Dear design office,

We build surface-science chambers and need a short, flexible, adjustable vacuum connector to go between two DN40 CF ports that never quite line up. At present we shim frames for half a day. We would take about 150 a year, and hope to pay no more than 1,200 euros each.

The connector is nominally 90 mm long, face to face, and must take up 4 mm either way. At any length in that range it must also accept ports that are 4 mm out of line sideways, or 4 degrees out of parallel. One person should set it with hand tools, in steps of 0.5 mm or finer. It must then stay put through pumping and baking. Expect 500 full realignments in its life.

Both ports are standard: 48.3 mm gasket recess, sealing edge on 41.9 mm, and six plain through holes for M6 bolts on a 58.7 mm circle. We can put the bolts in from our side. We need a clear bore of at least 34 mm with the ports in line.

The service is ultra-high vacuum, 1e-10 mbar, with a helium leak rate below 1e-9 mbar l/s. We bake everything in place at 180 °C. The equipment on the free side has its own stand, but can still put 80 N on the connector's face in any direction, on top of the air pressure.

Neighbouring ports are close, so everything must stay within a 130 mm circle about the fixed port's axis, also when shifted sideways. Please keep it under 1.2 kg, as it is held in one hand while the bolts are started.

We know you as a small maker of turned and welded vacuum fittings. You have told us that your small lathe has no tool that reaches the flank of a CF sealing edge, and that your heavy lathe won't hold so small a flange.

Regards

---

**What misaligned ports ask for**

The free flange needs length, tilt in two directions and offset in two directions, and it must then be rigid. I aim past the brief, at 5 mm of offset and 5 degrees of tilt, from 85 mm long upwards.

Air pressure pulls the flanges together. On a bellows of 59 mm outside and 39 mm inside, the mean diameter is 49 mm, so the force is π/4 × 49² × 0.101 = 190 N. I allow 100 N from the equipment, in any direction.

**Six struts, not three rods or a slide**

Three threaded rods would set length and tilt, but offset would rely on rods slipping in oversize holes. A crossed slide gives offset, but needs a tilting stage as well. Six ball-ended struts in a zigzag fix all six freedoms, and each strut carries only push or pull. One strut design, used six times, also suits the price.

The struts could hang on separate rings round the flanges. With 10 mm of metal for the screw threads, such rings put the screw heads on about 125 mm, or 133 mm with 4 mm of offset, which is over the limit. They also add 0.5 kg. So the pivots screw straight into the flange rims.

The pivots sit in three pairs, 120 degrees apart. Turning the upper flange over shifts its pairs by 60 degrees, so both flanges are the same piece.

**The bellows has to shift sideways in 33 mm**

Offset bends the bellows into an S and works its end folds hardest. The equivalent stroke at the rim is 3 × diameter × offset / length. At the brief's limit of 4 mm and 86 mm long, that is 3 × 59 × 4 / 33.8 = 21 mm, or 62% of the bellows' length. A formed bellows can't close that far. An edge-welded one can, as its foil rings nest almost flat.

Each end takes 12.7 mm for the flange, 11 mm for the bolt nuts and 2.4 mm for a collar. That leaves the bellows 32.8 mm at 85 mm long. With 5 mm of offset the stroke is 27.0 mm, so the tightest side has 5.8 mm left for all folds at the end folds' rate. Sixteen folds get 0.36 mm each, and I take 0.35 mm as shut, which has yet to be measured. Seventeen would touch.

The free length is 52 mm, or 3.25 mm a fold, so the bellows is always fitted compressed. At 97.5 mm long with full offset, the end folds open to 4.05 mm, 25% over free. I stop there, which sets the longest length.

The rings are 0.1 mm 316L foil, stamped and welded in turn at bore and rim.

**A strut that sets finely and holds**

Each strut is a turnbuckle: a hexagon sleeve with right-hand M5 thread at one end and left-hand at the other. Both 0.8 mm pitches add, giving 1.6 mm a turn and 0.27 mm a flat. The lead angle is about 3 degrees. Dry-filmed threads can slip at that, so a lock nut at each end holds the setting and takes up the thread play.

With the balls on an 87 mm circle, a strut is 85 mm between centres at the longest straight setting. The rated moves take it from 70 to 89 mm. The 35 mm sleeve then keeps 33 − (89 − 35)/2 = 6 mm of each shank in thread.

Side load governs the struts, because they lean only 18 degrees. For 100 N at the face, the sideways share is 100/(3 × 0.315) = 106 N and the tipping share 41 N; they combine to at most 114 N. Air pressure adds 190/(6 × 0.949) = 33 N. So with the ports in line a strut sees about 150 N. Shifted and tilted settings add to this, so I size for 200 N, or 16 MPa on the M5 root area of 12.7 mm².

**Pivots on a crowded rim**

Making twelve ball joints per unit would break the price, so I buy stainless rod ends with brass races. The two pivots of a pair are 24 degrees apart. Heads of 16 mm clear each other by over 1 mm; 18 mm heads would foul. The rated moves slant the eyes by under 12 degrees, and the type allows 13. I order the races swaged tight, with 0.005 mm of play at most.

An M5 × 20 screw clamps each ball on a 5 mm spacer against a spot face. The load acts 9 mm out from the rim, so 200 N gives 1,800 N mm. On the spacer's section that is 44 MPa of bending. Tightening to 3.3 N m clamps with about 3,300 N, or 114 MPa over the same section. A bake costs up to 1,400 N of that, as the ball expands less than the screw, but 65 MPa remains, so the joint stays shut.

**The vacuum wall and how it is made**

Flanges and end pieces are 316L, turned from bar. The neck of each end piece sits in a socket in the flange and is welded from inside the bore. The socket's clearance opens to air, so it traps no gas. The collar ends in a 0.3 mm lip, thin enough to melt together with the foil.

Neither lathe can finish the sealing edge. It is milled last, in one unbroken spiral clocked to the turned recess, then polished.

Sleeves are sawn from 304 hexagon bar, then drilled and tapped from both ends. Spacers are turned from 304 bar. Rod ends, nuts and screws are bought. Against galling, rod ends and nuts carry a dry film of molybdenum disulphide, which survives baking. There is no plastic anywhere.

**Order of assembly**

1. Clean the vacuum pieces and weld the bellows to both end pieces.
2. Pin the flanges in a jig, bolt holes in line, and weld the necks.
3. Clean and leak test the body.
4. Run a nut onto each rod end, then screw one of each hand equally into every sleeve.
5. Set all struts to one length and screw them to the rims with their spacers.
6. Check the travel, lock the nuts, cap and bag.

**Check against the brief**

- Length 86 to 94 mm: met, 85 to 97.5 mm.
- Offset 4 mm or tilt 4 degrees: met. At 4 mm and 86 mm long each fold keeps 0.80 mm, and tilt asks less. The full 5 mm at 85 mm isn't shown until a fold's shut height is measured. Offset and tilt together are rated only toward one side.
- One person, hand tools: not shown. 8 mm spanners fit sleeves and nuts, but the twist rule below has to be tried.
- Steps of 0.5 mm: met, as a sleeve can stop at any angle. One flat on all six sleeves changes the length by under 0.3 mm. Sideways, a flat on the struts that move most shifts the port by up to 0.27/(0.315 × cos 30°), or about 1 mm, so there the step is a third of a flat.
- Staying put through pumping and baking: to be tested. I estimate 0.05 mm of play at the free flange.
- 500 realignments: to be tested. I estimate 1,000 full strokes, but the folds work to both their limits.
- Port sizes: met, 48.3 mm recess, edge on 41.9 mm, six 6.4 mm holes on 58.7 mm.
- Bore of 34 mm: met, 38 mm in line. An offset of 5 mm narrows the straight view to 33 mm.
- Pressure and leak rate: to be tested on every body.
- Baking at 180 °C: met by the materials, chosen for 200 °C.
- Load of 80 N: met, sized for 100 N. The pivots govern, with 44 MPa of bending against 65 MPa of clamping when hot.
- Circle of 130 mm: met. It is 105.3 mm over the screw heads, and 115.3 mm with 5 mm of offset.
- Mass of 1.2 kg: met. Flanges 0.42, end pieces 0.14, bellows 0.04 and struts with hardware 0.30 make 0.90 kg; I quote 0.95 kg.
- Price of 1,200 euros, at 150 a year: not costed. Before release it needs quotes for bought parts and hours for welding and milling. Identical flanges, one strut design and bought joints serve it.

The weak spot is twist. Turning one sleeve by two flats twists the bellows by 0.4 degrees, and I estimate that it yields at about 0.8. Nothing guards against this, and neighbours turned opposite ways, as a sideways shift can ask, add up to 0.8. So the instructions must have the user go two flats at a time and follow each step with one that twists back: the same way on a neighbouring or opposite sleeve, or the other way on the next but one. There is also no scale and no stop against over-lengthening. Instructions don't close this: before release the design needs a twist stop between the flanges and an end stop in every strut. A leaking bellows means a new welded body.

design.py (build123d, millimetres) builds the pieces and their assembly, and ends with product, the parts list, where each made piece names the folder of its shop programs. Its other words: bodies: what moves as one, the first standing still; joins: how the copies of a body hold; joints: a tree, each at 0 in the pose drawn; stops: copies that meet at the end of a range; loops: pins that close a linkage; couples: gears, screws, belts and cables; springs: their two ends; order: each copy with the way it comes from, and how far; show: about six seconds of the product at work; stands: false if it is held, hung or bolted down; mounted: what a wall, door or bench holds; carries: the load of its use; yearly: how many are made in a year; spec: the ratings, loads, sizes and flows of such a product.

FILE: design.py
"""Six-strut port aligner, DN40 CF: length 85 to 97.5, offset +-5, tilt +-5 degrees."""
from math import radians, tan

from build123d import *


LENGTH, NOMINAL, SHORTEST = 97.5, 90, 85
OFFSET, TILT = 5, 5  # in full at every length: each alone, or both toward one side
BORE = 38

FLANGE_D, FLANGE_T, FLANGE_BORE, EDGE = 69.5, 12.7, 40, 0.2
BOLT_D, BOLT_CIRCLE, BOLTS = 6.4, 58.7, 6
RECESS_D, RECESS_FLOOR = 48.3, 1.2
KNIFE_D, KNIFE_TIP, KNIFE_FLANK, KNIFE_BACK = 41.9, 0.65, 20, 70
WALL_DEPTH = KNIFE_TIP + (RECESS_D - KNIFE_D) / 2 * tan(radians(KNIFE_FLANK))
KNIFE_FOOT_D = KNIFE_D - 2 * (RECESS_FLOOR - KNIFE_TIP) / tan(radians(KNIFE_BACK))
ROOT_R = 0.75  # between flank and wall, clear of the gasket
SOCKET_Z = 4.7  # the neck bottoms here, in a socket
FLAT_R = 34
JIG_DEPTH = 6  # a plain hole in each flat takes a pin of the welding jig
PIVOT_Z, PAIR_ANGLE = 8.3, 24
SEAT_R, SEAT_D = 34.5, 8.2  # spot faces under the spacers
PAIRS = (90, 210, 330)
FLATS = [a - 60 for a in PAIRS]
PIVOTS = [a + side * PAIR_ANGLE / 2 for a in PAIRS for side in (-1, 1)]
THREAD, PITCH, CORE_D = 5, 0.8, 4.2  # ISO metric M5 throughout
TAP_DEPTH, CORE_DEPTH = 9.5, 11  # with the tap's lead; blind, short of the neck's socket

# End piece and edge-welded bellows
NECK_D, NECK_FREE, BEVEL_W, BEVEL_H = 42.4, 11, 2, 1
COLLAR_T = 2.4
NECK_PLAY = 0.1  # slip fit in the flange's socket
LIP_T, LIP_W, RELIEF_W = 0.3, 0.8, 0.7
NECK_L = FLANGE_T - SOCKET_Z + NECK_FREE
BELLOWS_OD, FOLDS = 59, 16
BELLOWS_ID, FOIL = 39, 0.1
BELLOWS_FREE = 52  # fitted compressed, so that no rim opens by over 25%
BELLOWS_Z = FLANGE_T + NECK_FREE + COLLAR_T
BELLOWS_L, BELLOWS_SHORT = LENGTH - 2 * BELLOWS_Z, SHORTEST - 2 * BELLOWS_Z
# Offset is the worst case: it bends the stack to an S, and works the rims of the end folds as this stroke would
BELLOWS_RANGE = [length + side * 3 * BELLOWS_OD * OFFSET / length for length, side in ((BELLOWS_SHORT, -1), (BELLOWS_L, 1))]

# Strut; rod ends of type POS5, whose small heads clear each other in a pair; nuts to DIN 934, screws to ISO 4762
HEX_AF, HEX_CHAMFER, SLEEVE_L, NUT_H, NUT_MOUTH = 8, 30, 35, 4, 5.75
SLEEVE_TAP = 16.5  # full thread from each end; the taps' leads meet in the middle
STRUT_RANGE = (69.5, 90.5)  # ball to ball; the rated moves take 70 to 89, and leave each shank 6 of thread in the sleeve
EYE_D, EYE_W, EYE_EDGE, HEEL, HEEL_W = 16, 6, 0.4, 10.5, 6.5
SHANK_END, SHANK_THREAD = 33, 20  # ball's centre to tip, and thread from the tip
RACE_D, RACE_W, BALL_D, BALL_W = 12.5, 5.2, 11.1, 8
BALL_PLAY = 0.005  # at most: the race is swaged tight, as the free flange shifts by ten times the play
SWIVEL = 7  # what the eye's slant leaves of the 13 degrees as sold; it has more the other way and about the screw
SPACER_D, SPACER_L = 8, 5
SPACER_BORE = 5.2
HEAD_D, HEAD_H, HEAD_EDGE, KEY_AF, KEY_DEPTH = 8.5, 5, 0.4, 4, 2.75
SCREW_L = 20

UP = (Align.CENTER, Align.CENTER, Align.MIN)
DOWN = (Align.CENTER, Align.CENTER, Align.MAX)


def rim(angle, radius):
    """A place on the flange's rim, its z pointing outward."""
    return Rot(0, 0, angle) * Pos(radius, 0, PIVOT_Z) * Rot(0, 90, 0)


def make_flange():
    """The sealing face lies on z = 0."""
    with BuildPart() as flange:
        Cylinder(FLANGE_D / 2, FLANGE_T, align=UP)
        chamfer(flange.edges().filter_by(GeomType.CIRCLE), EDGE)
        with BuildSketch(Plane.XZ) as recess:  # gasket seat and knife edge
            Polygon((0, 0), (RECESS_D / 2, 0), (RECESS_D / 2, WALL_DEPTH), (KNIFE_D / 2, KNIFE_TIP),
                    (KNIFE_FOOT_D / 2, RECESS_FLOOR), (0, RECESS_FLOOR), align=None)
            fillet(recess.vertices().sort_by(Axis.Y)[-1], ROOT_R)
        revolve(axis=Axis.Z, mode=Mode.SUBTRACT)
        with Locations((0, 0, FLANGE_T)):
            CounterBoreHole(FLANGE_BORE / 2, NECK_D / 2, FLANGE_T - SOCKET_Z)
        with PolarLocations(BOLT_CIRCLE / 2, BOLTS):
            Hole(BOLT_D / 2)
        with Locations(*[rim(a, FLAT_R) for a in FLATS]):
            Box(FLANGE_D, FLANGE_D, FLANGE_D / 2, align=UP, mode=Mode.SUBTRACT)
            Hole(CORE_D / 2, JIG_DEPTH)
        with Locations(*[rim(a, SEAT_R) for a in PIVOTS]):
            Cylinder(SEAT_D / 2, SPACER_L, align=UP, mode=Mode.SUBTRACT)
            Hole(CORE_D / 2, CORE_DEPTH)
            Hole(THREAD / 2, TAP_DEPTH)
    return flange.part


def make_end_piece():
    """Neck and collar; a groove leaves a thin lip for the bellows weld."""
    with BuildPart() as end_piece:
        with BuildSketch(Plane.XY.offset(NECK_L)):
            Circle(BELLOWS_OD / 2)
        extrude(amount=COLLAR_T)
        back = end_piece.faces().sort_by(Axis.Z)[0]
        chamfer(back.edges(), BEVEL_W, BEVEL_H, reference=back)
        Cylinder((NECK_D - NECK_PLAY) / 2, NECK_L, align=UP)
        with BuildSketch(Plane.XZ), Locations((BELLOWS_OD / 2, NECK_L + COLLAR_T - LIP_T)):
            Rectangle(LIP_W, RELIEF_W, align=Align.MAX)
        revolve(axis=Axis.Z, mode=Mode.SUBTRACT)
        Hole(BORE / 2)
    return end_piece.part


def make_bellows():
    # The envelope of the foil rings, two to a fold, which are welded in turn at the bore and at the rim
    with BuildPart() as bellows:
        Cylinder(BELLOWS_OD / 2, BELLOWS_L, align=UP)
        Hole(BELLOWS_ID / 2)
    return bellows.part


def hexagon(length):
    """Hexagon bar with its corners chamfered at both ends."""
    drop = tan(radians(HEX_CHAMFER))
    with BuildPart() as bar:
        with BuildSketch():
            RegularPolygon(HEX_AF / 2, 6, major_radius=False)
        extrude(amount=length)
        with BuildSketch(Plane.XZ):
            Polygon((0, 0), (HEX_AF / 2, 0), (HEX_AF / 2 + 1, drop), (HEX_AF / 2 + 1, length - drop),
                    (HEX_AF / 2, length), (0, length), align=None)
        revolve(axis=Axis.Z, mode=Mode.INTERSECT)
    return bar.part


def make_sleeve():
    """Turnbuckle: M5 right hand at z = 0, M5 left hand at the other end."""
    with BuildPart() as sleeve:
        add(hexagon(SLEEVE_L))
        Hole(THREAD / 2)
    return sleeve.part


def make_spacer():
    with BuildPart() as spacer:
        Cylinder(SPACER_D / 2, SPACER_L, align=UP)
        Hole(SPACER_BORE / 2)
    return spacer.part


def make_lock_nut():
    with BuildPart() as nut:
        add(hexagon(NUT_H))
        with Locations(Rot(180, 0, 0), Pos(0, 0, NUT_H)):
            CounterSinkHole(THREAD / 2, NUT_MOUTH / 2, counter_sink_angle=120)
    return nut.part


def make_rod_end():
    """The eye's axis is y, the shank points along z."""
    with BuildPart() as body:
        with BuildSketch(Plane.XZ):
            with BuildLine():
                eye = CenterArc((0, 0), EYE_D / 2, 0, 360, mode=Mode.PRIVATE)
                flank = PointArcTangentLine((HEEL_W / 2, HEEL), eye, Side.LEFT)
                RadiusArc(flank @ 1, (0, -EYE_D / 2), EYE_D / 2)
                Line((0, HEEL), flank @ 0)
                mirror(about=Plane.YZ)
            make_face()
        extrude(amount=EYE_W / 2, both=True)
        fillet(body.edges().filter_by(Plane.XZ), EYE_EDGE)
        with Locations(Plane.XZ):
            Hole(RACE_D / 2)
        with Locations((0, 0, HEEL)):
            Cylinder(THREAD / 2, SHANK_END - HEEL, align=UP)
        chamfer(body.edges().sort_by(Axis.Z)[-1], PITCH / 2)
    return body.part


def make_race():
    with BuildPart() as race:
        Cylinder(RACE_D / 2, RACE_W)
        Sphere(BALL_D / 2, mode=Mode.SUBTRACT)
    return race.part


def make_ball():
    with BuildPart() as ball:
        Sphere((BALL_D - BALL_PLAY) / 2)
        Cylinder(BALL_D, BALL_W, mode=Mode.INTERSECT)
        Hole(THREAD / 2)
    return ball.part


def make_pivot_screw():
    with BuildPart() as screw:
        Cylinder(HEAD_D / 2, HEAD_H, align=UP)
        fillet(screw.edges().sort_by(Axis.Z)[-1], HEAD_EDGE)
        Cylinder(THREAD / 2, SCREW_L, align=DOWN)
        chamfer(screw.edges().sort_by(Axis.Z)[0], PITCH / 2)
        with BuildSketch(Plane.XY.offset(HEAD_H)):
            RegularPolygon(KEY_AF / 2, 6, major_radius=False)
        extrude(amount=-KEY_DEPTH, mode=Mode.SUBTRACT)
    return screw.part


def aim(ball, other):
    """A rod end on its ball, its shank pointing at the strut's other ball."""
    way = other.position - ball.position
    return Plane(ball.position, x_dir=Plane(ball).z_dir.cross(way), z_dir=way).location


# The upper flange is the lower one turned over, which puts its pivots over the lower one's flats.
ENDS = [Location(), Pos(0, 0, LENGTH) * Rot(180, 0, 0)]
TOP_PIVOTS = [a + side * (60 - PAIR_ANGLE / 2) for a in PAIRS for side in (-1, 1)]
SEATS = [rim(a, SEAT_R) for a in PIVOTS] + [ENDS[1] * rim(-a, SEAT_R) for a in TOP_PIVOTS]
BALLS = [seat * Pos(0, 0, SPACER_L + BALL_W / 2) for seat in SEATS]
LOWER = [aim(low, high) for low, high in zip(BALLS, BALLS[6:])]
UPPER = [aim(high, low) for low, high in zip(BALLS, BALLS[6:])]
STRUT_L = (UPPER[0].position - LOWER[0].position).length
SLEEVES = [eye * Pos(0, 0, (STRUT_L - SLEEVE_L) / 2) for eye in LOWER]

if __name__ == "__main__":
    flange, end_piece, bellows = make_flange(), make_end_piece(), make_bellows()
    sleeve, spacer, nut, screw = make_sleeve(), make_spacer(), make_lock_nut(), make_pivot_screw()
    rod_end, race, ball = make_rod_end(), make_race(), make_ball()
    assembly = Compound(children=[
        *[end * flange for end in ENDS],  # Flange
        *[end * Pos(0, 0, SOCKET_Z) * end_piece for end in ENDS],  # End piece
        Location((0, 0, BELLOWS_Z)) * bellows,  # Bellows-1
        *[place * sleeve for place in SLEEVES],  # Sleeve
        *[place * Pos(0, 0, -NUT_H) * nut for place in SLEEVES],  # Lock nut RH
        *[place * Pos(0, 0, SLEEVE_L) * nut for place in SLEEVES],  # Lock nut LH
        *[place * rod_end for place in LOWER],  # Rod end RH
        *[place * rod_end for place in UPPER],  # Rod end LH
        *[place * Rot(90, 0, 0) * race for place in LOWER],  # Race RH
        *[place * Rot(90, 0, 0) * race for place in UPPER],  # Race LH
        *[place * ball for place in BALLS[:6]],  # Ball RH
        *[place * ball for place in BALLS[6:]],  # Ball LH
        *[place * spacer for place in SEATS],  # Spacer
        *[place * Pos(0, 0, BALL_W / 2) * screw for place in BALLS],  # Pivot screw
    ])


def xyz(vector):
    return [round(v, 5) for v in vector]


def setting(pose):
    """The angle of every sleeve that brings the upper flange to this pose."""
    lengths = [((pose * high).position - low.position).length for low, high in zip(LOWER, UPPER)]
    return {f"sleeve {n}": round((length - STRUT_L) / LEAD) for n, length in enumerate(lengths, 1)}


def nuts(angle, struts=range(1, 7)):
    return {f"nut {hand} {n}": angle for hand in HANDS for n in struts}


def thread(hand, start, end, male=False):
    return {"male": male, "d": THREAD, "pitch": PITCH, "left": hand == "LH", "from": [0, 0, start], "to": [0, 0, end]}


HANDS = {"RH": PITCH, "LH": -PITCH}  # right hand below, left hand above
LEAD = 2 * PITCH / 360  # mm of strut for a degree of sleeve: both threads add
TURNS = [round((end - STRUT_L) / LEAD) for end in STRUT_RANGE]  # working travel; no stop limits the lengthening
SLACK = int(((STRUT_L - SLEEVE_L) / 2 - NUT_H - SHANK_END + SHANK_THREAD) / PITCH * 360)  # a nut's run to the end of its thread
TILTED = Pos(0, 0, LENGTH) * Rot(0, TILT, 0) * Pos(0, 0, -LENGTH)
VACUUM_N, PAYLOAD_N = 190, 100  # 1 bar on the bellows' mean area; what is bolted to the free flange

POLISHED, BRIGHT, MATT = "polished stainless steel", "stainless steel", "#7e8082 stainless steel"
pieces = {
    "Flange": {"folder": "flange", "material": "stainless steel 316L", "finish": BRIGHT},
    "End piece": {"folder": "end_piece", "material": "stainless steel 316L", "finish": MATT},
    "Bellows": {"folder": "bellows", "material": "stainless steel 316L", "finish": MATT},
    "Sleeve": {"folder": "sleeve", "material": "stainless steel 304", "finish": MATT,
               "threads": [thread("RH", 0, SLEEVE_TAP), thread("LH", SLEEVE_L, SLEEVE_L - SLEEVE_TAP)]},
    "Spacer": {"folder": "spacer", "material": "stainless steel 304", "finish": BRIGHT},
    # A2-70, tightened to 3.3 N m: ball and spacer are clamped still on the rim
    "Pivot screw": {"bought": f"ISO4762 M{THREAD}x{SCREW_L}", "material": "stainless steel 304", "finish": MATT}}
for hand in HANDS:
    unit = (f"stainless rod end POS5, male M5 {hand}, head {EYE_D} x {EYE_W}, brass race swaged to a preload, "
            f"play {BALL_PLAY} at most, MoS2 dry film")
    pieces |= {
        f"Rod end {hand}": {"bought": unit, "material": "stainless steel 304", "finish": POLISHED, "grams": 8,
                            "threads": [thread(hand, SHANK_END - SHANK_THREAD, SHANK_END, male=True)]},
        f"Race {hand}": {"bought": unit, "material": "brass CW617N", "finish": "brass", "grams": 1.5},
        f"Ball {hand}": {"bought": unit, "material": "stainless steel 440C", "finish": POLISHED, "grams": 3.5},
        f"Lock nut {hand}": {"bought": f"hexagon nut DIN 934 M5 {hand}, A2, MoS2 dry film", "material": "stainless steel 304",
                             "finish": MATT, "grams": 1.2, "threads": [thread(hand, 0, NUT_H)]}}

bodies = {"base": ["Flange-1", "End piece-1", "Bellows-1"], "top": ["Flange-2", "End piece-2"]}
joints, loops, couples, stops = [], [], [], []
order = [{"put": ["End piece-1"]},
         {"put": ["Bellows-1"], "from": [0, 0, 1], "travel": 20},
         {"put": ["End piece-2"], "from": [0, 0, 1], "travel": 20},
         {"put": ["Flange-1"], "from": [0, 0, -1], "travel": 20},
         {"put": ["Flange-2"], "from": [0, 0, 1], "travel": 20}]
for n, (low, high) in enumerate(zip(LOWER, UPPER), 1):
    up, down = xyz(Plane(low).z_dir), xyz(Plane(high).z_dir)
    foot, head = {"at": xyz(low.position), "axis": up}, {"at": xyz(high.position), "axis": up}
    pins = {k: Plane(SEATS[k - 1]).z_dir for k in (n, n + 6)}
    bodies["top"] += [f"Ball LH-{n}", f"Spacer-{n + 6}", f"Pivot screw-{n + 6}"]
    bodies[f"sleeve {n}"] = [f"Sleeve-{n}"]
    # No sleeve runs its travel alone: an odd and an even one are worked by turns, two flats at a time,
    # which twists the bellows by 0.4 degrees at most; here the partner waits halfway in
    partner = n + 1 if n % 2 else n - 1
    ready = nuts(SLACK, [n, partner]) | {f"sleeve {partner}": TURNS[0] / 2}
    joints += [
        {"name": f"swivel {n}", "type": "ball", "on": "base", "moves": f"eye RH {n}", **foot, "range": [-SWIVEL, SWIVEL]},
        {"name": f"sleeve {n}", "type": "screw", "on": f"eye RH {n}", "moves": f"sleeve {n}", **foot, "pitch": PITCH,
         "range": TURNS, "after": ready, "holds_by": [f"Lock nut RH-{n}", f"Sleeve-{n}"]},
        # The upper eye runs in the sleeve's left-hand thread and doesn't turn: a slide from the lower eye
        {"name": f"strut {n}", "type": "slide", "on": f"eye RH {n}", "moves": f"eye LH {n}", **head,
         "range": [t * LEAD for t in TURNS], "holds_by": [f"Lock nut LH-{n}", f"Sleeve-{n}"]}]
    couples += [{"follows": f"strut {n}", "drive": f"sleeve {n}", "ratio": LEAD, "left": True,
                 "between": [f"Rod end LH-{n}", f"Sleeve-{n}"]}]
    if n == 1:
        joints += [{"name": "top swivel", "type": "ball", "on": "eye LH 1", "moves": "top", **head, "range": [-SWIVEL, SWIVEL]}]
    else:
        loops += [{"between": [f"eye LH {n}", "top"], "type": "ball", **head}]
    for (hand, pitch), way in zip(HANDS.items(), (up, down)):
        eye, lock, copy = f"eye {hand} {n}", f"nut {hand} {n}", f"{hand}-{n}"
        bodies |= {eye: [f"Rod end {copy}", f"Race {copy}"], lock: [f"Lock nut {copy}"]}
        joints += [{"name": lock, "type": "screw", "on": eye, "moves": lock, "at": foot["at"], "axis": down,
                    "pitch": pitch, "range": [0, SLACK]}]
        stops += [{"joint": lock, "at": 0, "between": [f"Lock nut {copy}", f"Sleeve-{n}"]}]
        order += [{"group": eye, "steps": [{"put": [f"Rod end {copy}", f"Race {copy}", f"Ball {copy}"]},
                                           {"put": [f"Lock nut {copy}"], "from": way, "travel": 20}]}]
    order += [  # nuts, shanks and screws are screwed along these straight ways
        {"group": f"strut {n}", "steps": [{"put": [f"Sleeve-{n}"]},
                                          {"put": [f"@eye RH {n}"], "from": down, "travel": 20},
                                          {"put": [f"@eye LH {n}"], "from": up, "travel": 20}]},
        *[{"put": [f"Spacer-{k}"], "from": xyz(pin), "travel": 10} for k, pin in pins.items()],
        {"put": [f"@strut {n}"], "from": xyz((pins[n] + pins[n + 6]).normalized()), "travel": 30},
        *[{"put": [f"Pivot screw-{k}"], "from": xyz(pin), "travel": 25} for k, pin in pins.items()]]

product = {
    "name": "Six-strut port aligner DN40 CF",
    "yearly": 150,
    "pieces": pieces, "bodies": bodies, "joints": joints, "loops": loops, "couples": couples, "stops": stops, "order": order,
    "joins": [["End piece-1", "Flange-1", "weld"], ["End piece-2", "Flange-2", "weld"],  # TIG, from inside the bore
              ["Bellows-1", "End piece-1", "weld"]],  # laser edge weld on the lip
    "springs": [{"copy": "Bellows-1", "from": ["base", [0, 0, BELLOWS_Z]], "to": ["top", [0, 0, LENGTH - BELLOWS_Z]]}],
    "stands": False, "mounted": ["Flange-1"],
    "carries": [{"on": ["Flange-2"], "newtons": VACUUM_N + PAYLOAD_N}],
    "show": [{"move": nuts(SLACK), "seconds": 0.6},
             {"move": setting(Pos(0, 0, SHORTEST - LENGTH)), "seconds": 1},
             {"move": setting(Pos(-OFFSET, 0, SHORTEST - LENGTH)), "seconds": 1},
             {"move": setting(Pos(0, 0, NOMINAL - LENGTH) * TILTED), "seconds": 1.2},
             {"move": setting(Pos(OFFSET, 0, 0) * TILTED), "seconds": 1.2},
             {"move": setting(Location()), "seconds": 0.8},
             {"move": nuts(0), "seconds": 0.6}],
    "spec": {"mates": [["Flange-1", "CF40 flange", [0, 0, 0], [0, 0, -1]], ["Flange-2", "CF40 flange", [0, 0, LENGTH], [0, 0, 1]]],
             "vacuum": ["Flange-1", "End piece-1", "Bellows-1", "End piece-2", "Flange-2"], "mbar": 1e-11, "bake_c": 200,
             "size": [None, None, LENGTH], "grams": 950,
             "flows": [{"of": "vacuum", "in": [0, 0, FLANGE_T], "out": [0, 0, LENGTH - FLANGE_T], "bore": BORE}],
             "loads": [{"on": "Flange-2", "newtons": PAYLOAD_N, "way": [1, 0, 0], "at": [0, 0, LENGTH]}],
             "work": [{"drive": "sleeve 1", "by": "hand", "out": "strut 1", "travel": STRUT_RANGE[1] - STRUT_RANGE[0], "newtons": 160}]},
}
